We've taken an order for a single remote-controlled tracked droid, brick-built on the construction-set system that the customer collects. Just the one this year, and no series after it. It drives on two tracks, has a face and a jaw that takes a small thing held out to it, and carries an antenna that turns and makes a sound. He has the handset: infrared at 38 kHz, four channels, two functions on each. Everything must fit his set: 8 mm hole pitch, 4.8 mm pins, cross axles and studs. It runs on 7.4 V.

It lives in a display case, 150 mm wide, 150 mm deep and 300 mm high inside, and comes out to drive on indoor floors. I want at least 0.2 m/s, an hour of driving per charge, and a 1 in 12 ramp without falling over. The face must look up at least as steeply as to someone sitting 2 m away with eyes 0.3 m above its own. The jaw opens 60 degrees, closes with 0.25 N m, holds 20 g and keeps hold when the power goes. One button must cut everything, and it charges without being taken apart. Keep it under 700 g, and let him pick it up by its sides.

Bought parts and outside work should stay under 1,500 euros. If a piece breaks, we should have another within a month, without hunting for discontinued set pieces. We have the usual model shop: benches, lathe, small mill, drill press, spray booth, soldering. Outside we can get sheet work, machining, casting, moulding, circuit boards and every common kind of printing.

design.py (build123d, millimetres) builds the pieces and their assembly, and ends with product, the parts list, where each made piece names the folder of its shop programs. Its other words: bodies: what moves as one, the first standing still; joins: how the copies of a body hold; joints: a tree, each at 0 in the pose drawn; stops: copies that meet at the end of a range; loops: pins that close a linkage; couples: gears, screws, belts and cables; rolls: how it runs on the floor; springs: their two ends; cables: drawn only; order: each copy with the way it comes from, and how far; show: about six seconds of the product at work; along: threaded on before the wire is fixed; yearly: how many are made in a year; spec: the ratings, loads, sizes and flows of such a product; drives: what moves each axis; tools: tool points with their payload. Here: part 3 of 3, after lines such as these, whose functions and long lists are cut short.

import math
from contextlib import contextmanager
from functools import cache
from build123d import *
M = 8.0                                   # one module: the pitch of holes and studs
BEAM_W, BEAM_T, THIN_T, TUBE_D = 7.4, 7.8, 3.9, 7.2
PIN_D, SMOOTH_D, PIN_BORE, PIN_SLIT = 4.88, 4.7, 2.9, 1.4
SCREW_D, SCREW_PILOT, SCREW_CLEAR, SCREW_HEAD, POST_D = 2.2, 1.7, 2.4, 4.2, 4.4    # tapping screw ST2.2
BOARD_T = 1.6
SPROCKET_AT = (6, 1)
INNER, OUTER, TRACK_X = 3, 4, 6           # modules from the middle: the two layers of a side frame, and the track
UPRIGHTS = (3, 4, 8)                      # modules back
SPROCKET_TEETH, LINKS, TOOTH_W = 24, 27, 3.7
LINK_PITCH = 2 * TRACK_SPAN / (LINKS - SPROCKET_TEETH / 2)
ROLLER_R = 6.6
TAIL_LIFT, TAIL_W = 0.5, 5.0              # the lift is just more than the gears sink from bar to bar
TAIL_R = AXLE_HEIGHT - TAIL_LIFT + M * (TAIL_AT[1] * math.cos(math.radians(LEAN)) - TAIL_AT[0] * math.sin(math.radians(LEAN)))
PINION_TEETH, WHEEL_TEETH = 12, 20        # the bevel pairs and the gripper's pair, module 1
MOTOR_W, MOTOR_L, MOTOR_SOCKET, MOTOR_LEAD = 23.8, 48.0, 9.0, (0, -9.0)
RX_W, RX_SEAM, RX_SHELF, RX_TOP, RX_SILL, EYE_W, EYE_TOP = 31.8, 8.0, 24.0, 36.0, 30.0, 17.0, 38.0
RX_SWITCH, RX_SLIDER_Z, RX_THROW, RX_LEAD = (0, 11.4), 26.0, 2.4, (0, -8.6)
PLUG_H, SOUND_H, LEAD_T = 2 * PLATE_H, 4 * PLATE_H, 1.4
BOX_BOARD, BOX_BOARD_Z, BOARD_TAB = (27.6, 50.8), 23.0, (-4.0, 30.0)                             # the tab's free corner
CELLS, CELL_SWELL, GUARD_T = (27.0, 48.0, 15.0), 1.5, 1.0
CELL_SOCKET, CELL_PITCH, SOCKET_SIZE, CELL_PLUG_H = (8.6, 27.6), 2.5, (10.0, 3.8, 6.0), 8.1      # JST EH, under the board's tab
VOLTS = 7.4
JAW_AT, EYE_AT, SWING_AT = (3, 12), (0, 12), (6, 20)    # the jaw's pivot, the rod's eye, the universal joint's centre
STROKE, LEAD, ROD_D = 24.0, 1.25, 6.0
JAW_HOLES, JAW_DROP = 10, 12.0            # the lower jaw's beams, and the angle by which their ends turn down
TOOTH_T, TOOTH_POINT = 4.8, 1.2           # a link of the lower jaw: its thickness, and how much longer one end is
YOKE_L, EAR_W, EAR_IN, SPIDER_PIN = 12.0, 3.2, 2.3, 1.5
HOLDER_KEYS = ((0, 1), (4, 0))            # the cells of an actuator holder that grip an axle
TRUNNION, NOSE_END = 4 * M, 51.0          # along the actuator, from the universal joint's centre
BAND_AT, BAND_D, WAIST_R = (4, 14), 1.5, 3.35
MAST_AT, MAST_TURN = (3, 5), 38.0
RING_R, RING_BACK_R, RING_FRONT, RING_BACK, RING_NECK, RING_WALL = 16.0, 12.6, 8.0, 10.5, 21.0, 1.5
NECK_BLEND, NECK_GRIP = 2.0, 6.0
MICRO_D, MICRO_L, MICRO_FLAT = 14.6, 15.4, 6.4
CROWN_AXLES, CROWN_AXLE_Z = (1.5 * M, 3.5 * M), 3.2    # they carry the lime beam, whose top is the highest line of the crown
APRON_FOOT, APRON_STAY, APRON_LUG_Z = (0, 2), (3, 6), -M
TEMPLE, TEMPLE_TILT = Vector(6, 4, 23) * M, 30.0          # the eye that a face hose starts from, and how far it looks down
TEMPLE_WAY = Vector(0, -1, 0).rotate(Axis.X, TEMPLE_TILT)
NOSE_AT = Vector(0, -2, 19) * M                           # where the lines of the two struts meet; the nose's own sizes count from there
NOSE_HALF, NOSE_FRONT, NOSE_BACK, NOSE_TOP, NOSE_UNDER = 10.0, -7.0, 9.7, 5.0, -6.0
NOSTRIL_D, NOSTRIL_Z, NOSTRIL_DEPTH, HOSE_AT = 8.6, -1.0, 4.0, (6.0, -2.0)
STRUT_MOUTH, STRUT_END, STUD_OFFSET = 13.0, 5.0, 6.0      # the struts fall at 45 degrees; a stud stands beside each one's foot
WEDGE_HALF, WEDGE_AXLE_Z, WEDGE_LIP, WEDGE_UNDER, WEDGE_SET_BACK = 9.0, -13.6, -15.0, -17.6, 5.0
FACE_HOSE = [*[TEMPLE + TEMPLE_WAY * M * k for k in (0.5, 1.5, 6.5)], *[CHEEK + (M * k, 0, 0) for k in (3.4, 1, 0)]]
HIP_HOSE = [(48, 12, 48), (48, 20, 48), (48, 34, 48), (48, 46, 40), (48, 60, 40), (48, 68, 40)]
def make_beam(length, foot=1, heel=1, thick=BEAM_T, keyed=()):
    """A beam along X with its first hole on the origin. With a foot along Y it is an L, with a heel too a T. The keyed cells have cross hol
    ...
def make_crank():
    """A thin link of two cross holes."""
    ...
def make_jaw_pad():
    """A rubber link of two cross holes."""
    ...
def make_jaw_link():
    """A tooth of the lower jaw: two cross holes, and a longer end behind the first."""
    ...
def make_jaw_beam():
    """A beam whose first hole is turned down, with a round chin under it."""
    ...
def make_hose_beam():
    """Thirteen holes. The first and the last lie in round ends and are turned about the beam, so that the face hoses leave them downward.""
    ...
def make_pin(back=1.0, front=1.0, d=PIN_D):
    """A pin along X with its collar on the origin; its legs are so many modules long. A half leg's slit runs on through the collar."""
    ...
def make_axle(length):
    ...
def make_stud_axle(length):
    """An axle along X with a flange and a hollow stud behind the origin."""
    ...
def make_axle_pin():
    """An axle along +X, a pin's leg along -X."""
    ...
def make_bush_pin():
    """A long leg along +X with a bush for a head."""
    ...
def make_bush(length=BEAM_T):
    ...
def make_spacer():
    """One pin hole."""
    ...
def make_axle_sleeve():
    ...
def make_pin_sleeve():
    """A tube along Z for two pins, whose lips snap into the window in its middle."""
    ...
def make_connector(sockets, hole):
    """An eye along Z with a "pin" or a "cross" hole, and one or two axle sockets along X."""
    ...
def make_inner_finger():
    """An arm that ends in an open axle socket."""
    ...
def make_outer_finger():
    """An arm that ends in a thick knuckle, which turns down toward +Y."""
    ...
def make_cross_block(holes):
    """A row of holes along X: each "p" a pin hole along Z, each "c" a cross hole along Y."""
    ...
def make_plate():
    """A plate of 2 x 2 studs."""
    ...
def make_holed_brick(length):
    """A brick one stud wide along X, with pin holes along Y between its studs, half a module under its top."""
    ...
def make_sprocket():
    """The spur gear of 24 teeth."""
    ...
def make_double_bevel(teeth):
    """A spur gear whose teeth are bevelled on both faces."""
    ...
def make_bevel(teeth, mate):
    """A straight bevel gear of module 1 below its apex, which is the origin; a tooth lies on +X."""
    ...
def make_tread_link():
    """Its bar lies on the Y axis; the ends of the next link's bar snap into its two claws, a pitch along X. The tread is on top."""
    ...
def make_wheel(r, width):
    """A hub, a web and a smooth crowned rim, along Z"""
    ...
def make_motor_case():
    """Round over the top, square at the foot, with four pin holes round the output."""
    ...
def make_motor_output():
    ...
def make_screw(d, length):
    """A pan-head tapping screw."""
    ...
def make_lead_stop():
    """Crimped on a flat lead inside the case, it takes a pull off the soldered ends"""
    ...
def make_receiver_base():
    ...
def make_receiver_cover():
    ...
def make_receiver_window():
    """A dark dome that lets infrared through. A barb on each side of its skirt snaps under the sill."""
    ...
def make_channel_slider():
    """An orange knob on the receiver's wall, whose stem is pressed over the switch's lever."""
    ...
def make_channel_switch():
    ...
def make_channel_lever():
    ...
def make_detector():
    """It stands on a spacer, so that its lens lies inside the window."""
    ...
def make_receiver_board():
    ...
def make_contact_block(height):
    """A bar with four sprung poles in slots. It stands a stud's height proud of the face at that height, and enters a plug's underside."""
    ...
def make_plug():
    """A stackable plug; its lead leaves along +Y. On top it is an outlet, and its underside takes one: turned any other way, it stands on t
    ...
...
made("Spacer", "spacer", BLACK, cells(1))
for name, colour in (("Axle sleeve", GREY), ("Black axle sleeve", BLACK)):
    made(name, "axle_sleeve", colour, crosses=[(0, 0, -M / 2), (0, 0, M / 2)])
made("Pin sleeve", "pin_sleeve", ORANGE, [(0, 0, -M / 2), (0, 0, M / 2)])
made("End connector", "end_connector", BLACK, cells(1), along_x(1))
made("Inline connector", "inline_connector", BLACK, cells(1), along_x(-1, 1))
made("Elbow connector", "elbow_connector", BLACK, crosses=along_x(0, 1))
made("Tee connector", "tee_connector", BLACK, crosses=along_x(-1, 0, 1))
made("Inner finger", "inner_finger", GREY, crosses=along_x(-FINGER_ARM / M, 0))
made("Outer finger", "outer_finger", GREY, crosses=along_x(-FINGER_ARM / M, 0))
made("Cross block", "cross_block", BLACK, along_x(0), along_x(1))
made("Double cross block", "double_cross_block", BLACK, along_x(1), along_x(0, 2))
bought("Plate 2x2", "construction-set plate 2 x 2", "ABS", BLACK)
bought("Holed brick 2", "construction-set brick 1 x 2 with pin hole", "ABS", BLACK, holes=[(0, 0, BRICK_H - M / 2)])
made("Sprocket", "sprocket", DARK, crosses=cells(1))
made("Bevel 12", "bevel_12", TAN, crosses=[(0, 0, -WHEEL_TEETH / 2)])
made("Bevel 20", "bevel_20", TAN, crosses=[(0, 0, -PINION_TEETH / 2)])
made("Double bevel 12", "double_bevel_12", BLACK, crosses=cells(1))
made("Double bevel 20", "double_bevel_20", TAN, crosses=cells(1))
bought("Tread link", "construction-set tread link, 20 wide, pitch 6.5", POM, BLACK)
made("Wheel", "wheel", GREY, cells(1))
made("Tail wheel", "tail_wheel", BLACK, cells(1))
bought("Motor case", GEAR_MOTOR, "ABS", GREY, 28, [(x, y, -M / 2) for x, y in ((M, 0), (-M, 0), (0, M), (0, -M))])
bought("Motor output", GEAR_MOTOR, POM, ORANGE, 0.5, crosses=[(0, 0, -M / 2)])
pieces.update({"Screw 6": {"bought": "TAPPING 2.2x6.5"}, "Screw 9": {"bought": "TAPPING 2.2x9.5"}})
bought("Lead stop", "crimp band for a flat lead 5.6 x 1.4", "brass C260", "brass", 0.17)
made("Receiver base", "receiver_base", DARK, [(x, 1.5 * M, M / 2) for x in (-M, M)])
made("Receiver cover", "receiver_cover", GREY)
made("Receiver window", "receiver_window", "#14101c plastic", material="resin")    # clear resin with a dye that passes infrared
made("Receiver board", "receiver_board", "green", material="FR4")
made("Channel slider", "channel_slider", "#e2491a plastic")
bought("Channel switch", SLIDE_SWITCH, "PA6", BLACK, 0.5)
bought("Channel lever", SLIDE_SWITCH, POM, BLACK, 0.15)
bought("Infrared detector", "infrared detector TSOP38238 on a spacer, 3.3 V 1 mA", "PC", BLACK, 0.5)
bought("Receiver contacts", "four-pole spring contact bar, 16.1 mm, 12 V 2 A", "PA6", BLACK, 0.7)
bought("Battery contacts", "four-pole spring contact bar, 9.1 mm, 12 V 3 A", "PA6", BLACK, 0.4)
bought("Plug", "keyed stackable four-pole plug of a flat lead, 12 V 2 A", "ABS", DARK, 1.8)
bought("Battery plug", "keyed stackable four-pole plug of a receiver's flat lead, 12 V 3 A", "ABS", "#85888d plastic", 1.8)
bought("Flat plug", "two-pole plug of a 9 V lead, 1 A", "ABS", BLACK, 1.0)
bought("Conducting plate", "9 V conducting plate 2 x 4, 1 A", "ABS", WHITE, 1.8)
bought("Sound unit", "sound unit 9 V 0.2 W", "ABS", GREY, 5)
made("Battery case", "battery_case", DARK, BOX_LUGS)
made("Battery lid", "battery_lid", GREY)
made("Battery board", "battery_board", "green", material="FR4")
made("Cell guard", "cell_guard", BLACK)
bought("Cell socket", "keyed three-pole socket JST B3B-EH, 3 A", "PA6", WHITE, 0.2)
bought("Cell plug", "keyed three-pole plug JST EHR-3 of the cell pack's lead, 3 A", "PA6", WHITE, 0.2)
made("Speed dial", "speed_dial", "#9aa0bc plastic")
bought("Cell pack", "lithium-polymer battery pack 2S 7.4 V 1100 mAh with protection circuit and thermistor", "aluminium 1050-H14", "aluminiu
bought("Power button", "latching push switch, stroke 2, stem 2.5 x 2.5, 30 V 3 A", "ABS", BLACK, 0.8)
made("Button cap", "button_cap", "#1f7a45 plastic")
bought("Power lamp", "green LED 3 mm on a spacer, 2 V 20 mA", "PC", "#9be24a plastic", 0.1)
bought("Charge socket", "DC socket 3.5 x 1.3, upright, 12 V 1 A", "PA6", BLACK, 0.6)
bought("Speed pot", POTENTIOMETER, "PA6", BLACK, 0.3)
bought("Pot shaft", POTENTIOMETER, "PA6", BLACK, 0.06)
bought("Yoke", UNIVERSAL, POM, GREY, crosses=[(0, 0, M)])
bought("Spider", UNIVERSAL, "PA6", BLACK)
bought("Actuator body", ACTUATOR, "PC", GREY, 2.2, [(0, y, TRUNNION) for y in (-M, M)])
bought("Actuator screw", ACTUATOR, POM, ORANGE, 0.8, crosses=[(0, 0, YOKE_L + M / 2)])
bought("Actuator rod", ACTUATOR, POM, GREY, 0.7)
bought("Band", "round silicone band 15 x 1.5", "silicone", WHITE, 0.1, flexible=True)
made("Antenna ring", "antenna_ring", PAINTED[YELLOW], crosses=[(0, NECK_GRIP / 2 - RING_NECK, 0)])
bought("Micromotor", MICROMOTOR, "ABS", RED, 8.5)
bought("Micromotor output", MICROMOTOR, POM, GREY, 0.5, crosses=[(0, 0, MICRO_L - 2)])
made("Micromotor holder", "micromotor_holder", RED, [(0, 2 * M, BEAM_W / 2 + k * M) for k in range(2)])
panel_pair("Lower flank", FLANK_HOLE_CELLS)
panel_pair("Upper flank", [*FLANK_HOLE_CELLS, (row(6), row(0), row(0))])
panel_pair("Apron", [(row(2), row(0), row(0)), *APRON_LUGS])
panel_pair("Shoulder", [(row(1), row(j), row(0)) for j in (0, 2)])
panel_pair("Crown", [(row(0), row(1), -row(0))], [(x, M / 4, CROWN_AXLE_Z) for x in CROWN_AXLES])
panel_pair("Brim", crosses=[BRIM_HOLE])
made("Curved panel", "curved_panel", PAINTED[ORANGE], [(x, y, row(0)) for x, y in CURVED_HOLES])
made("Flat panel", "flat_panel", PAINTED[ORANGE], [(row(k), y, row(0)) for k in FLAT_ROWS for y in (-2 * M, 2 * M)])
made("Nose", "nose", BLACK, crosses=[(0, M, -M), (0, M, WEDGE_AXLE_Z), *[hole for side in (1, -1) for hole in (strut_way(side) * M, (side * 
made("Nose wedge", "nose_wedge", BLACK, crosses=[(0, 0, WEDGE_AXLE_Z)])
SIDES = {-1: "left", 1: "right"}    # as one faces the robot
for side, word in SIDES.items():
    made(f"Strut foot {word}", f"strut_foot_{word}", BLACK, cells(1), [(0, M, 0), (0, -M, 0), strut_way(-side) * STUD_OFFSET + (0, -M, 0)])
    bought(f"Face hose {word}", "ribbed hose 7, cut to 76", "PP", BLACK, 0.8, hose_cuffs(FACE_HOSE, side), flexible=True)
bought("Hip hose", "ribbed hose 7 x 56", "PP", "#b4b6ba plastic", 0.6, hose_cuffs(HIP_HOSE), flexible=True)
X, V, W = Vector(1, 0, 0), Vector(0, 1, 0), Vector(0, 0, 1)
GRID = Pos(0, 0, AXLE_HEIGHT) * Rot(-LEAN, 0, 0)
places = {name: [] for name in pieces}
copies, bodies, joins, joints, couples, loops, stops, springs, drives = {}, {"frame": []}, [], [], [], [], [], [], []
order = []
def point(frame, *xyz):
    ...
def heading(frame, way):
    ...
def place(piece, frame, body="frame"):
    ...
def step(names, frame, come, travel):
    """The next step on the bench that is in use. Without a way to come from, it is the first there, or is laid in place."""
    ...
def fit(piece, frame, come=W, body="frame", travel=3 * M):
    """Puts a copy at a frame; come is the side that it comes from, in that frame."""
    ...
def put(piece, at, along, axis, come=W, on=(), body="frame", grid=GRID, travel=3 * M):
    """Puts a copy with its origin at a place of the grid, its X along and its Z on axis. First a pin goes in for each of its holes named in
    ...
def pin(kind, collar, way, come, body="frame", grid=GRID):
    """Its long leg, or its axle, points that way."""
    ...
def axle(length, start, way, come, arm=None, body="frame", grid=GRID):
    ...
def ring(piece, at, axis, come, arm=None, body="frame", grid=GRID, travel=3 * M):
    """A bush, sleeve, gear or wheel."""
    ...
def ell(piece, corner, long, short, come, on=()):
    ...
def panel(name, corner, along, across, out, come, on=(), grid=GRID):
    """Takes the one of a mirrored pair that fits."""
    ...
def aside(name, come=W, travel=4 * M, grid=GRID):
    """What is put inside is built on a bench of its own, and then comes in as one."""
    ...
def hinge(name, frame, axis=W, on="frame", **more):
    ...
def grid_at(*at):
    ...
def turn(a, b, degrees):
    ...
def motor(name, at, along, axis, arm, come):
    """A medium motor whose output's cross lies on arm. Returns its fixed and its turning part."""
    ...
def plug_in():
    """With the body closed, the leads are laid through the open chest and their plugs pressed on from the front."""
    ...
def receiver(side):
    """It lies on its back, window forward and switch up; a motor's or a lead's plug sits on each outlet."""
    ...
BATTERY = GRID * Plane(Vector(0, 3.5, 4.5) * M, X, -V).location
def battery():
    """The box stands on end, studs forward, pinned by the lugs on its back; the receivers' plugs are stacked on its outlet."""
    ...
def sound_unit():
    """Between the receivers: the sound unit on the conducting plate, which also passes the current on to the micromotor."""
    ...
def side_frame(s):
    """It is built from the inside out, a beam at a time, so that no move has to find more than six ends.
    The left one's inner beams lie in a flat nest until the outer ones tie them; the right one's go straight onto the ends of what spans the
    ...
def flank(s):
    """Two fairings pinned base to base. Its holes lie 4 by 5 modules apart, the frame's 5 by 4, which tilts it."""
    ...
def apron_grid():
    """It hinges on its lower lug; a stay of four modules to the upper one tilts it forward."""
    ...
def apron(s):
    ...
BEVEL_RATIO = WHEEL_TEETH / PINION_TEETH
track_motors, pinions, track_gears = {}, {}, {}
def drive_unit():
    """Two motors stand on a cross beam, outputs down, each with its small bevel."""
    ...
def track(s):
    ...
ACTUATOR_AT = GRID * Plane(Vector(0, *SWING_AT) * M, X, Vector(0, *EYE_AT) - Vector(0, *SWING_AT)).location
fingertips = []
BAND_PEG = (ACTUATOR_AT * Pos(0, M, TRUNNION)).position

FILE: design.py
def gripper_drive():
    """Motor, 12 to 20 pair, universal joint and actuator; the actuator swings with its holders about the joint's centre."""
    v, w = SWING_AT
    arm = turn(-V, X, 180 / PINION_TEETH)
    put("Beam 5", (0, v, w + 2), V, W)
    for way in (-1, 1):
        pin("Pin", (0, v + 2 + way, w + 1.5), W, -W)
    by = motor("gripper", (0, v + 2, w + 1.5), -X, W, arm, -W)
    for s in SIDES:
        put("End connector", (s, v + 2, w + 2), X * s, W, W, [(s, v + 2, w + 2)])
        pin("Axle pin", (2.5 * s, v + 2, w + 2), -X * s, X * s)
    pin("Long pin", (0, v + 4, w + 1.5), -W, -W)
    ring("Spacer", (0, v + 4, w + 1), W, -W)
    put("Inline connector", (0, v + 4, w), X, W, -W)
    for s in SIDES:
        axle(3, (0.5 * s, v + 4, w), X * s, X * s)
    axle(3, (0, v + 2, w + 0.5), W, W, arm, "gripper output")
    pinion = ring("Double bevel 12", (0, v + 2, w + 3), W, W, arm, "gripper output")
    with aside("actuator", -W, 5 * M):
        cross_joint = [place("Yoke", GRID * Plane(Vector(0, v, w) * M, V, W).location, "gripper shaft"), place("Spider", ACTUATOR_AT, "spider"), place("Yoke", ACTUATOR_AT, "screw")]
        step(cross_joint, GRID, W, M)
        axle(3, (0, v, w + 5 / M), W, W, body="gripper shaft")
        axle(2, (0, 0, 5 / M), W, W, body="screw", grid=ACTUATOR_AT)
        body, screw, rod = [place(f"Actuator {part}", ACTUATOR_AT, name) for part, name in (("body", "cradle"), ("screw", "screw"), ("rod", "actuator"))]
        step([body, screw, rod], ACTUATOR_AT, W, 2 * M)
    wheel = ring("Double bevel 20", (0, v, w + 3), W, W, V, "gripper shaft")
    t = TRUNNION / M
    pin("Long pin", (0.5, -1, t), -X, X, "cradle", ACTUATOR_AT)
    for s in SIDES:
        put("Actuator holder", (s, 0, t), -W, X, X * s, body="cradle", grid=ACTUATOR_AT)
        axle(3, (0.5 * s, 0, 0), X * s, X * s, body="cradle", grid=ACTUATOR_AT)
    axle(4, (-2, 1, t), X, X, body="cradle", grid=ACTUATOR_AT)
    for s in SIDES:
        ring("Half bush", (1.75 * s, 1, t), X, X * s, body="cradle", grid=ACTUATOR_AT)
    hinge("cradle", ACTUATOR_AT, X)
    hinge("gripper shaft", grid_at(0, v, w))
    hinge("screw", ACTUATOR_AT, on="cradle")
    hinge("spider", ACTUATOR_AT, V, on="screw")
    joints.append({"name": "actuator", "type": "slide", "on": "cradle", "moves": "actuator", "at": point(ACTUATOR_AT, 0, 0, NOSE_END), "axis": heading(ACTUATOR_AT, -W), "range": [0, STROKE]})
    loops.append({"between": ["spider", "gripper shaft"], "at": point(ACTUATOR_AT, EAR_IN + 0.4, 0, 0), "axis": list(X)})
    couples.append({"follows": "screw", "drive": "actuator", "ratio": 360 / LEAD, "between": [screw, rod], "unit": True})
    couples.append({"follows": "gripper output", "drive": "gripper shaft", "ratio": -BEVEL_RATIO, "between": [pinion, wheel]})
    drives.append({"joint": "actuator", "by": by, "rated": 20, "peak": 25, "speed": 4})    # the motor could push 170 N; the actuator's clutch slips first


def upper_jaw():
    """Four fingers on two axles: the pivot, and the one in the rod's eye, which pushes on each finger, so that the pivot carries no torque. The outer pair has thick, down-turned tips."""
    (v, w), jaw = JAW_AT, {"body": "jaw"}
    with aside("inner fingers", -W):
        axle(7, (-3.5, v, w), X, X, **jaw)
        ring("Black bush", (0, v, w), X, X, travel=5 * M, **jaw)
        for s in SIDES:
            put("Inner finger", (s, *EYE_AT), -V, X, X * s, travel=4 * M, **jaw)
    axle(5, (-2.5, *EYE_AT), X, X, **jaw)
    for s in SIDES:
        fingertips.append(put("Outer finger", (2 * s, *EYE_AT), -V, X, X * s, travel=4 * M, **jaw))
    hinge("jaw", grid_at(0, v, w), -X)
    loops.append({"between": ["actuator", "jaw"], "at": point(grid_at(0, *EYE_AT), 0, 0, 0), "axis": list(X)})


def lower_jaw():
    """It stands still: two grey beams, four rubber pads, and four links as teeth, the inner pair set low and the outer high. An axle through each of the three uprights carries it."""
    v, w, tooth = EYE_AT[0], JAW_AT[1] - 2, TOOTH_T / M
    back, up = turn(V, W, JAW_DROP), turn(W, -V, JAW_DROP)
    heel = Vector(0, v, w) - back
    with aside("lower jaw", -V, 12 * M):
        axle(6, heel - X * 3, X, X, up)
        for s in SIDES:
            put("Jaw beam", (0.5 * s, v, w), V, X, X * s, travel=4 * M)
        axle(5, (-2.5, v, w), X, X, up)
        put("Jaw link", heel - X * (1 + tooth / 2), up, X, -X)
        axle(6, heel + up - X * 3, X, X, up)
        for s in SIDES:
            put("Jaw pad", heel + up + X * 0.5 * s, back, X, X, travel=5 * M)
        put("Jaw link", heel + X * (1 + tooth / 2), up, X, X)
        for s in SIDES:
            put("Jaw pad", heel + X * (1.5 + tooth) * s, back, X, X * s)
            put("Jaw link", heel + up + X * (2 + 1.5 * tooth) * s, -up, X, X * s)
        for s in SIDES:
            for upright in UPRIGHTS[:2]:
                ring("Black bush", (1.5 * s, upright, w), X, X * s)
            put("Dark crank", (2.25 * s, UPRIGHTS[0], w), V, X, X * s)
        axle(3, (-1.5, UPRIGHTS[2] + 1, w), X, X)
        for s in SIDES:
            put("Dark crank", (1.25 * s, UPRIGHTS[2], w), V, X, X * s)
    for upright in UPRIGHTS:
        axle(7, (-3.5, upright, w), X, X)


def bands():
    """Each pulls the actuator down toward an axle of the frame."""
    anchor = point(grid_at(0, *BAND_AT), 0, 0, 0)
    for s in SIDES:
        x = X * 1.75 * s * M
        copy = fit("Band", Plane(Vector(anchor) + x, BAND_PEG - Vector(anchor), X).location, "wound")    # it is stretched over its two pegs
        springs.append({"copy": copy, "from": ["frame", list(Vector(anchor) + x)], "to": ["cradle", list(BAND_PEG + x)]})


BAND_SPAN = (BAND_PEG - grid_at(0, *BAND_AT).position).length


# ---------------------------------------------------------------- head
def head():
    """The receivers hang under a cross beam; brim, crown and the two orange L beams are pinned on top of it."""
    put("Beam 11", (-5, 3, 23), X, W)
    for s in SIDES:
        pin("Long pin", (2 * s, 3, 22.5), W, -W)
        pin("Pin", (4 * s, 3, 22.5), W, -W)
        receiver(s)
        pin("Long pin", (3 * s, 3, 23.5), W, W)
    pin("Pin", (0, 3, 22.5), W, -W)
    sound_unit()
    with aside("brim", W):
        put("Inline connector", (0, 2, 24), X, V)
        for s in SIDES:
            axle(5, (0.5 * s, 2, 24), X * s, X * s)
            ring("Black bush", (2 * s, 2, 24), X, X * s, travel=5 * M)
            put("Cross block", (3 * s, 3, 24), -V, W, X * s, travel=4 * M)
            panel("Brim", (5.5 * s, 2.5, 24.5), -X * s, -V, -W, X * s)
    with aside("crown", W):
        w = 24.5 + CROWN_AXLE_Z / M
        panel("Crown", (-0.5, 2.5, 24.5), V, -X, W, X)
        for x in CROWN_AXLES:
            axle(2, (-1, 2.5 + x / M, w), X, X)
        put("Lime beam 7", (0, 3, w), V, X, X)
        panel("Crown", (0.5, 2.5, 24.5), V, X, W, X)
    for s in SIDES:
        with aside(f"{SIDES[s]} horn", W):
            ell("Orange L beam 3x5", (3 * s, 7, 25), -V, X * s, W)
            pin("Axle pin", (3 * s, 7, 24.5), -W, -W)
            put("Cross block", (3 * s, 8, 24), -V, X, -W)


def hose_beam_bracket(s):
    pin("Axle pin", (4 * s, 4.5, 23), V, V)
    put("Cross block", (4 * s, 5, 24), -W, X, V)
    pin("Pin", (4.5 * s, 5, 24), X, X * s)


def nose():
    """It stands on a stem before a cross bar, and on two struts that are pushed up through their feet."""
    at = NOSE_AT / M
    with aside("nose", -V, 5 * M):
        axle(3, (-1.5, 1, 18), X, X)
        put("Elbow connector", (0, 1, 18), -V, X, X)
        axle(2, (0, 0.5, 18), -V, -V)
        put("Nose", at, X, W, -V)
        axle(2, at + (0, 1.5, WEDGE_AXLE_Z / M), -V, -V)
        put("Nose wedge", at, X, W, -V)
        for s in SIDES:
            ring("Axle sleeve", (1.5 * s, 1, 18), X, X * s)
            side = at + Vector(NOSE_HALF * s, *HOSE_AT) / M
            with aside(f"{SIDES[s]} hose pin", X * s):
                pin("Axle pin", side + X * 0.5 * s, -X * s, X * s)
                ring("Half bush", side + X * 0.25 * s, X, -X * s)
    for s, word in SIDES.items():
        out = X * s
        axle(3, (1.5 * s, 1, 18), out, out)
        pin("Axle pin", ((INNER + 0.5) * s, 2, 18), out, out)    # it locks the crank, and ends flush inside the frame, where a band's peg swings past
        put("Dark crank", (3.75 * s, 1, 18), V, X, out)
        axle(4, at + strut_way(s) * STRUT_END / M, strut_way(s), strut_way(s), V)
        fit(f"Face hose {word}", GRID, "threaded")    # it is bent and pushed onto its two pins


MICROMOTOR_AT = GRID * Pos(MAST_AT[0] * M, MAST_AT[1] * M, 21 * M - BEAM_W / 2)
MAST_FOOT, MAST_L = MICRO_L - 5, 7
RING_AT = MICROMOTOR_AT * Rot(Z=MAST_TURN) * Pos(0, 0, MAST_FOOT + MAST_L * M + RING_NECK - NECK_GRIP) * Rot(X=90)


def micromotor():
    for w in (21, 22):
        pin("Pin", (3.5, MAST_AT[1] + 2, w), X, -X)
    with aside("micromotor", -X):
        holder = fit("Micromotor holder", MICROMOTOR_AT)
        by = [place("Micromotor", MICROMOTOR_AT), place("Micromotor output", MICROMOTOR_AT * Rot(Z=MAST_TURN), "antenna")]
        step(by, GRID, W, 3 * M)
    joins.append([by[0], holder, "press"])
    hinge("antenna", MICROMOTOR_AT)
    drives.append({"joint": "antenna", "by": by, "rated": 0.005, "peak": 0.013, "speed": 170})


# ---------------------------------------------------------------- the build, in its order: the left side frame, what spans the body, the right side frame, then the outside
ACROSS = {"come": X, "travel": 12 * M}
side_frame(-1)
with aside("drive unit", **ACROSS):
    drive_unit()
apron(-1)
with aside("battery box", **ACROSS):
    battery()
with aside("apron sleeve", **ACROSS):
    grid = apron_grid()[0]
    ring("Pin sleeve", (0, APRON_LUG_Z / M - 0.5, 2), X, X, -V, grid=grid)
    for s in SIDES:
        pin("Pin", (s, APRON_LUG_Z / M - 0.5, 2), X, X * s, grid=grid)
apron(1)
with aside("battery fork", **ACROSS):
    axle(9, (-4.5, 2, 0), X, X)
    ring("Axle sleeve", (0, 2, 0), X, X, travel=6 * M)
    for s in SIDES:
        put("Tee connector", (1.5 * s, 2, 0), V, X, X * s, travel=4 * M)
        axle(2, (1.5 * s, 1.5, 0), -V, -V)
        ring("Red bush", (1.5 * s, 0, 0), V, -V)
        ring("Bush", (2.5 * s, 2, 0), X, X * s)
        ring("Half bush", (3.25 * s, 2, 0), X, X * s)
for s, word in SIDES.items():    # a stop over each top corner of the box; the leads are laid into the open slot between the two
    with aside(f"{word} battery stop", **ACROSS):
        put("Beam 3", (s, 2, 9), X * s, V)
        pin("Bush pin", (s, 1.5, 9), V, -V)
        put("End connector", (s, 3, 9), X * s, V, V)
        pin("Axle pin", (2.5 * s, 3, 9), -X * s, X * s)
with aside("hose beam", **ACROSS):
    put("Hose beam", (-5, 4, 23), X, V)
    hose_beam_bracket(-1)
with aside("gripper", **ACROSS):
    gripper_drive()
    upper_jaw()
with aside("back", **ACROSS):
    put("Flat panel", (0, 10.5, 7.5), W, V)
    for s in SIDES:
        for w in (10, 16):
            pin("Pin", (2.5 * s, 11, w), X, X * s)
with aside("head", **ACROSS):
    head()
hose_beam_bracket(1)
side_frame(1)
bands()
plug_in()
lower_jaw()
for s in SIDES:
    put("Pin", (TEMPLE + X * TEMPLE.X * (s - 1) + TEMPLE_WAY * M / 2) / M, TEMPLE_WAY, X, TEMPLE_WAY)
nose()
for s in SIDES:
    flank(s)
    track(s)
put(f"Axle {MAST_L}", (0, 0, MAST_FOOT / M), W, X, W, body="antenna", grid=MICROMOTOR_AT * Rot(Z=MAST_TURN), travel=5 * M)
fit("Antenna ring", RING_AT, V, "antenna")


def wire(d, finish, frame, start, way, end):
    """A cable through points of that frame; it leaves along start and arrives along end."""
    through = [["frame", point(frame, *p)] for p in way]
    through[0].append(heading(frame, start))
    through[-1].append(heading(frame, end))
    return {"d": d, "finish": finish, "through": through}


def lead(finish, cores, start, *way, end):
    """A flat lead in the grid, core by core; it twists back to lie across the body wherever its way allows."""
    way, across, sides = [Vector(p) for p in way], X, []
    for ahead in (start, *[(b - a).normalized() for a, b in zip(way, way[2:])], end):
        across += X * 20 * across.X * (1 - ahead.X ** 2)
        across = (across - ahead * across.dot(ahead)).normalized()
        sides.append(across)
    return [wire(LEAD_T, finish, GRID, start, [p + side * LEAD_T * (k - (cores - 1) / 2) for p, side in zip(way, sides)], end) for k in range(cores)]


def leads():
    """Their ways are in mm of the grid. Each is laid in from the side and passes no closed hole."""
    pale, found = "#b9bcc0 plastic", []

    def into_motor(s):
        """Down into the slot in a track motor's end."""
        x, v = 2 * M * s, M * SPROCKET_AT[0] - MOTOR_LEAD[1]
        return (x - s, v - 1, 88), (x, v, 81), (x, v, 78), (x, v, 74.2)

    for k, s in enumerate(SIDES):    # battery to receivers: through the open slot between the box's stops, between the motors, and up behind the lower jaw
        v, w, end_w = -4 - (k + 0.5) * PLUG_H, 9 * M - 1.4 + 0.8 * s, 20.5 * M + RX_LEAD[1]
        turn_r = 6.4 - 0.8 * s
        found += lead(DARK, 4, W, (0, v, 60), (0, v, 63), (0, v + 1.4, w - 2.2), (0, v + 7, w), (0, 12, w + 0.4), (0, 36, w + 1.6), (0, 58, w + 1.6), (0, 70, w + 2.2), (0, 72 + turn_r, 80), (2.5 * s, 70 + turn_r, 91),
                      (10 * s, 70, 106), (15.5 * s, 65, 122), (16 * s, 63, 138), (17 * s, 59, 148), (20.5 * s, 51, 152), (23.5 * s, 42, 153), (24 * s, 34, 154.6), (24 * s, 28, end_w),
                      (24 * s, 24, end_w), (24 * s, 20, end_w), end=-V)
    # left receiver to the two track motors: one inside the left frame, the other over the actuator and down the chest, behind the fingers' sweep
    found += lead(pale, 4, -W, (-32, 0.8, 148), (-29.5, 0.8, 142.7), (-23.5, 2, 138.4), (-18.6, 8, 134.6), (-17.4, 18, 129), (-18, 30, 121.6), (-17.8, 41, 114), (-17, 51, 102), *into_motor(-1), end=-W)
    found += lead(pale, 4, -W, (-16, 0.8, 148), (-14.6, 1, 143), (-10, 3, 138.6), (-3, 6.6, 136.6), (3, 11, 133.4), (6.8, 15.4, 128), (7.4, 18.6, 121.6), (7.4, 21.6, 115), (10, 25, 108.6), (13.6, 31, 104),
                  (15, 41, 101.6), (15, 51, 96.4), *into_motor(1), end=-W)
    # right receiver to the gripper motor, and by the conducting plate to the micromotor
    found += lead(pale, 4, -W, (16, 0.8, 148), (15, 1.2, 142.5), (12.4, 4.6, 137.4), (10.6, 11, 135), (9.6, 16.6, 130), (8.4, 21, 122.6), (7.6, 26, 115.6), (6, 35, 111), (3.4, 48, 109), (1, 61, 109), (0, 70.4, 113),
                  (0, 73, 120), (0, 73, 125.8), end=W)
    found += lead(BLACK, 2, -W, (32, 0.8, 148), (29.5, 0, 142.5), (22, -1.5, 140.5), (13, -1.5, 140.5), (7.5, -0.8, 142.5), (5.5, -0.8, 148), end=W)
    found += lead(BLACK, 2, -W, (5.5, 2.4, 148), (6, 2.8, 143), (9.6, 6, 139), (16.5, 13, 137.4), (18, 27, 133), (18, 35, 139), (16.5, 38, 150), (17.5, 39.5, 158), (18.3, 40, 164.3), end=W)
    for k, colour in enumerate((RED, WHITE, BLACK)):    # plus, thermistor and minus of the cell pack: a service loop of 50 in the case's end
        pole, y, z = CELL_SOCKET[0] + (1 - k) * CELL_PITCH, 29.8 - 1.2 * k, 4.6 + 1.2 * k
        rise = [(-4, CELLS[1] / 2, z), (-4, y - 1, z + 1), (-4, y, z + 3.4), (-4, y, 13), (-4, y, 17), (-3, y, 19.3), (-0.7, y, 20.3), (1.6, y, 19.3), (2.6, y, 17)]
        dip = [(pole - 6.8, y, 7.8), (pole - 5.8, y, 5.4), (pole - 3.4, y, 4.4), (pole - 1, y, 5.4), (pole, (y + CELL_SOCKET[1]) / 2, 9), (pole, CELL_SOCKET[1], BOX_BOARD_Z - CELL_PLUG_H)]
        found.append(wire(1, colour, BATTERY, V, rise + dip, W))
    return found

def grips():
    """A pin's lips or its ridge snap into each pin hole that its leg lies in; an axle is pressed into each cross hole that it passes."""
    def spots(table):
        return [(copy, point(frame, *p)) for copy, (piece, frame, _) in copies.items() for p in table.get(piece, ())]

    found = []
    holes, crosses = spots(pin_holes), spots(cross_holes)
    for copy, middle in spots(legs):
        found += [[copy, other, "snap"] for other, hole in holes if math.dist(middle, hole) < 0.6]
    for copy, (piece, frame, body) in copies.items():
        for start, end in ([point(frame, *p) for p in ends] for ends in shanks.get(piece, ())):
            on_it = {other for other, hole in crosses if math.dist(start, hole) + math.dist(hole, end) < math.dist(start, end) + 0.02}
            found += [[copy, other, "press"] for other in sorted(on_it) if copies[other][2] == body]
    return found


def at_places(piece, shape):
    return [frame * shape for frame in places[piece]]


if __name__ == "__main__":
    assembly = Compound(children=[
        *at_places("Beam 3", make_beam(3)),  # Beam 3
        *at_places("Beam 5", make_beam(5)),  # Beam 5
        *at_places("Beam 7", make_beam(7)),  # Beam 7
        *at_places("Beam 9", make_beam(9)),  # Beam 9
        *at_places("Beam 11", make_beam(11)),  # Beam 11
        *at_places("Beam 13", make_beam(13)),  # Beam 13
        *at_places("Beam 15", make_beam(15)),  # Beam 15
        *at_places("Lime beam 7", make_beam(7)),  # Lime beam 7
        *at_places("Orange beam 13", make_beam(13)),  # Orange beam 13
        *at_places("L beam 2x4", make_beam(4, 2)),  # L beam 2x4
        *at_places("L beam 3x5", make_beam(5, 3)),  # L beam 3x5
        *at_places("Orange L beam 2x4", make_beam(4, 2)),  # Orange L beam 2x4
        *at_places("Orange L beam 3x5", make_beam(5, 3)),  # Orange L beam 3x5
        *at_places("Actuator holder", make_beam(5, 2, 2, keyed=HOLDER_KEYS)),  # Actuator holder
        *at_places("Thin beam 5", make_beam(5, thick=THIN_T)),  # Thin beam 5
        *at_places("Hose beam", make_hose_beam()),  # Hose beam
        *at_places("Dark crank", make_crank()),  # Dark crank
        *at_places("Jaw beam", make_jaw_beam()),  # Jaw beam
        *at_places("Jaw link", make_jaw_link()),  # Jaw link
        *at_places("Jaw pad", make_jaw_pad()),  # Jaw pad
        *at_places("Pin", make_pin()),  # Pin
        *at_places("Long pin", make_pin(1, 2)),  # Long pin
        *at_places("Smooth pin", make_pin(1, 1, SMOOTH_D)),  # Smooth pin
        *at_places("Short pin", make_pin(0.5, 1)),  # Short pin
        *at_places("Bush pin", make_bush_pin()),  # Bush pin
        *at_places("Axle pin", make_axle_pin()),  # Axle pin
        *at_places("Axle 2", make_axle(2)),  # Axle 2
        *at_places("Axle 3", make_axle(3)),  # Axle 3
        *at_places("Axle 4", make_axle(4)),  # Axle 4
        *at_places("Axle 5", make_axle(5)),  # Axle 5
        *at_places("Axle 5.5", make_axle(5.5)),  # Axle 5.5
        *at_places("Axle 6", make_axle(6)),  # Axle 6
        *at_places("Axle 7", make_axle(7)),  # Axle 7
        *at_places("Axle 9", make_axle(9)),  # Axle 9
        *at_places("Stud axle 1", make_stud_axle(1)),  # Stud axle 1
        *at_places("Stud axle 3", make_stud_axle(3)),  # Stud axle 3
        *at_places("Bush", make_bush()),  # Bush
        *at_places("Black bush", make_bush()),  # Black bush
        *at_places("Red bush", make_bush()),  # Red bush
        *at_places("Half bush", make_bush(THIN_T)),  # Half bush
        *at_places("Spacer", make_spacer()),  # Spacer
        *at_places("Axle sleeve", make_axle_sleeve()),  # Axle sleeve
        *at_places("Black axle sleeve", make_axle_sleeve()),  # Black axle sleeve
        *at_places("Pin sleeve", make_pin_sleeve()),  # Pin sleeve
        *at_places("End connector", make_connector(1, "pin")),  # End connector
        *at_places("Inline connector", make_connector(2, "pin")),  # Inline connector
        *at_places("Elbow connector", make_connector(1, "cross")),  # Elbow connector
        *at_places("Tee connector", make_connector(2, "cross")),  # Tee connector
        *at_places("Cross block", make_cross_block("pc")),  # Cross block
        *at_places("Inner finger", make_inner_finger()),  # Inner finger
        *at_places("Outer finger", make_outer_finger()),  # Outer finger
        *at_places("Double cross block", make_cross_block("cpc")),  # Double cross block
        *at_places("Plate 2x2", make_plate()),  # Plate 2x2
        *at_places("Holed brick 2", make_holed_brick(2)),  # Holed brick 2
        *at_places("Sprocket", make_sprocket()),  # Sprocket
        *at_places("Bevel 12", make_bevel(PINION_TEETH, WHEEL_TEETH)),  # Bevel 12
        *at_places("Bevel 20", make_bevel(WHEEL_TEETH, PINION_TEETH)),  # Bevel 20
        *at_places("Double bevel 12", make_double_bevel(PINION_TEETH)),  # Double bevel 12
        *at_places("Double bevel 20", make_double_bevel(WHEEL_TEETH)),  # Double bevel 20
        *at_places("Tread link", make_tread_link()),  # Tread link
        *at_places("Wheel", make_wheel(ROLLER_R, BEAM_T)),  # Wheel
        *at_places("Tail wheel", make_wheel(TAIL_R, TAIL_W)),  # Tail wheel
        *at_places("Motor case", make_motor_case()),  # Motor case
        *at_places("Motor output", make_motor_output()),  # Motor output
        *at_places("Screw 6", make_screw(SCREW_D, 6.5)),  # Screw 6
        *at_places("Screw 9", make_screw(SCREW_D, 9.5)),  # Screw 9
        *at_places("Lead stop", make_lead_stop()),  # Lead stop
        *at_places("Receiver base", make_receiver_base()),  # Receiver base
        *at_places("Receiver cover", make_receiver_cover()),  # Receiver cover
        *at_places("Receiver window", make_receiver_window()),  # Receiver window
        *at_places("Receiver board", make_receiver_board()),  # Receiver board
        *at_places("Channel slider", make_channel_slider()),  # Channel slider
        *at_places("Channel switch", make_channel_switch()),  # Channel switch
        *at_places("Channel lever", make_channel_lever()),  # Channel lever
        *at_places("Infrared detector", make_detector()),  # Infrared detector
        *at_places("Receiver contacts", make_contact_block(RX_SHELF - RX_SEAM - BOARD_T)),  # Receiver contacts
        *at_places("Battery contacts", make_contact_block(BOX_ROOM)),  # Battery contacts
        *at_places("Plug", make_plug()),  # Plug
        *at_places("Battery plug", make_plug()),  # Battery plug
        *at_places("Flat plug", make_flat_plug()),  # Flat plug
        *at_places("Conducting plate", make_conducting_plate()),  # Conducting plate
        *at_places("Sound unit", make_sound_unit()),  # Sound unit
        *at_places("Battery case", make_battery_case()),  # Battery case
        *at_places("Battery lid", make_battery_lid()),  # Battery lid
        *at_places("Battery board", make_battery_board()),  # Battery board
        *at_places("Speed dial", make_speed_dial()),  # Speed dial
        *at_places("Cell pack", make_cells()),  # Cell pack
        *at_places("Cell guard", make_cell_guard()),  # Cell guard
        *at_places("Cell socket", make_cell_socket()),  # Cell socket
        *at_places("Cell plug", make_cell_plug()),  # Cell plug
        *at_places("Power button", make_power_button()),  # Power button
        *at_places("Button cap", make_button_cap()),  # Button cap
        *at_places("Power lamp", make_lamp()),  # Power lamp
        *at_places("Charge socket", make_charge_socket()),  # Charge socket
        *at_places("Speed pot", make_speed_pot()),  # Speed pot
        *at_places("Pot shaft", make_pot_shaft()),  # Pot shaft
        *at_places("Yoke", make_yoke()),  # Yoke
        *at_places("Spider", make_spider()),  # Spider
        *at_places("Actuator body", make_actuator_body()),  # Actuator body
        *at_places("Actuator screw", make_actuator_screw()),  # Actuator screw
        *at_places("Actuator rod", make_actuator_rod()),  # Actuator rod
        *at_places("Band", make_band(BAND_SPAN)),  # Band
        *at_places("Antenna ring", make_antenna_ring()),  # Antenna ring
        *at_places("Micromotor", make_micromotor()),  # Micromotor
        *at_places("Micromotor output", make_micromotor_output()),  # Micromotor output
        *at_places("Micromotor holder", make_micromotor_holder()),  # Micromotor holder
        *at_places("Lower flank A", make_lower_flank(1)),  # Lower flank A
        *at_places("Lower flank B", make_lower_flank(-1)),  # Lower flank B
        *at_places("Upper flank A", make_upper_flank(1)),  # Upper flank A
        *at_places("Upper flank B", make_upper_flank(-1)),  # Upper flank B
        *at_places("Apron A", make_apron(1)),  # Apron A
        *at_places("Apron B", make_apron(-1)),  # Apron B
        *at_places("Shoulder A", make_shoulder(1)),  # Shoulder A
        *at_places("Shoulder B", make_shoulder(-1)),  # Shoulder B
        *at_places("Crown A", make_crown(1)),  # Crown A
        *at_places("Crown B", make_crown(-1)),  # Crown B
        *at_places("Brim A", make_brim(1)),  # Brim A
        *at_places("Brim B", make_brim(-1)),  # Brim B
        *at_places("Curved panel", make_curved_panel()),  # Curved panel
        *at_places("Flat panel", make_flat_panel()),  # Flat panel
        *at_places("Nose", make_nose()),  # Nose
        *at_places("Nose wedge", make_nose_wedge()),  # Nose wedge
        *at_places("Strut foot left", make_strut_foot(-1)),  # Strut foot left
        *at_places("Strut foot right", make_strut_foot(1)),  # Strut foot right
        *at_places("Face hose left", make_hose(FACE_HOSE, -1)),  # Face hose left
        *at_places("Face hose right", make_hose(FACE_HOSE)),  # Face hose right
        *at_places("Hip hose", make_hose(HIP_HOSE)),  # Hip hose
    ])


def driven_to(distance):
    """The joints' values after it has driven so far ahead."""
    angle = 360 * distance / (LINK_PITCH * SPROCKET_TEETH / 2)
    return {f"{word} track": round(angle) for word in SIDES.values()}


product = {
    "name": "Brick-built tracked droid",
    "yearly": 1,
    "pieces": pieces,
    "bodies": {"frame": bodies["frame"][:1], **{name: members for name, members in bodies.items() if name != "frame"}},
    "joins": joins + grips(),
    "joints": joints,
    "stops": stops,
    "loops": loops,
    "couples": couples,
    "springs": springs,
    "drives": drives,
    # The rear sprockets carry and drive it, on the links that lie under them.
    "rolls": {"along": [0, -1, 0], "wheels": [[f"{word} track", track_gears[s][1]] for s, word in SIDES.items()], "driven_by": "left track"},
    "tools": [{"on": fingertips[0], "at": point(grid_at(0, EYE_AT[0] - 1, EYE_AT[1] - 0.5), 0, 0, 0), "payload_kg": 0.02}],
    # Supply: the cell pack, 7.4 V, 2.2 A with all motors stalled, over three wires and a keyed plug to the battery board (fuse, power button, charger of 0.3 A). The button cuts every drive.
    # The resettable fuse holds 1.1 A, over the 0.9 A that all drives take at their rated loads, and trips by 2 A, the least that a four-pole contact or plug is rated for.
    # 7.4 V rail: battery contacts, two stacked plugs and their leads, to each receiver board. 3.3 V rail, 20 mA: each receiver's own regulator, for detector and decoder.
    # Left receiver, bridges A and B: left and right track motor, 0.7 A each at stall, by their own leads.
    # Right receiver, bridge A: gripper motor, 0.7 A. Bridge B: a 9 V lead to the conducting plate, with the sound unit on it, and a second lead on to the micromotor, 0.1 A in all.
    # There are no brakes, encoders or sensors but the two infrared detectors. The boards' controllers need a program, which is left out
    "cables": leads(),
    "order": order,
    "show": [{"move": {**driven_to(150), "actuator": STROKE / 2, "antenna": 360}, "seconds": 3},
             {"move": {"actuator": 0, "antenna": 720}, "seconds": 3},
             {"move": {**driven_to(0), "antenna": 840}, "seconds": 1}],
    # The work is the jaw's: 60 degrees and 250 N mm for 24 mm and 20 N of the actuator.
    "spec": {"grams": 630, "volts": VOLTS, "work": [{"drive": "actuator", "by": "motor", "out": "jaw", "travel": 60, "newtons": 250, "rated": 20}]},
}
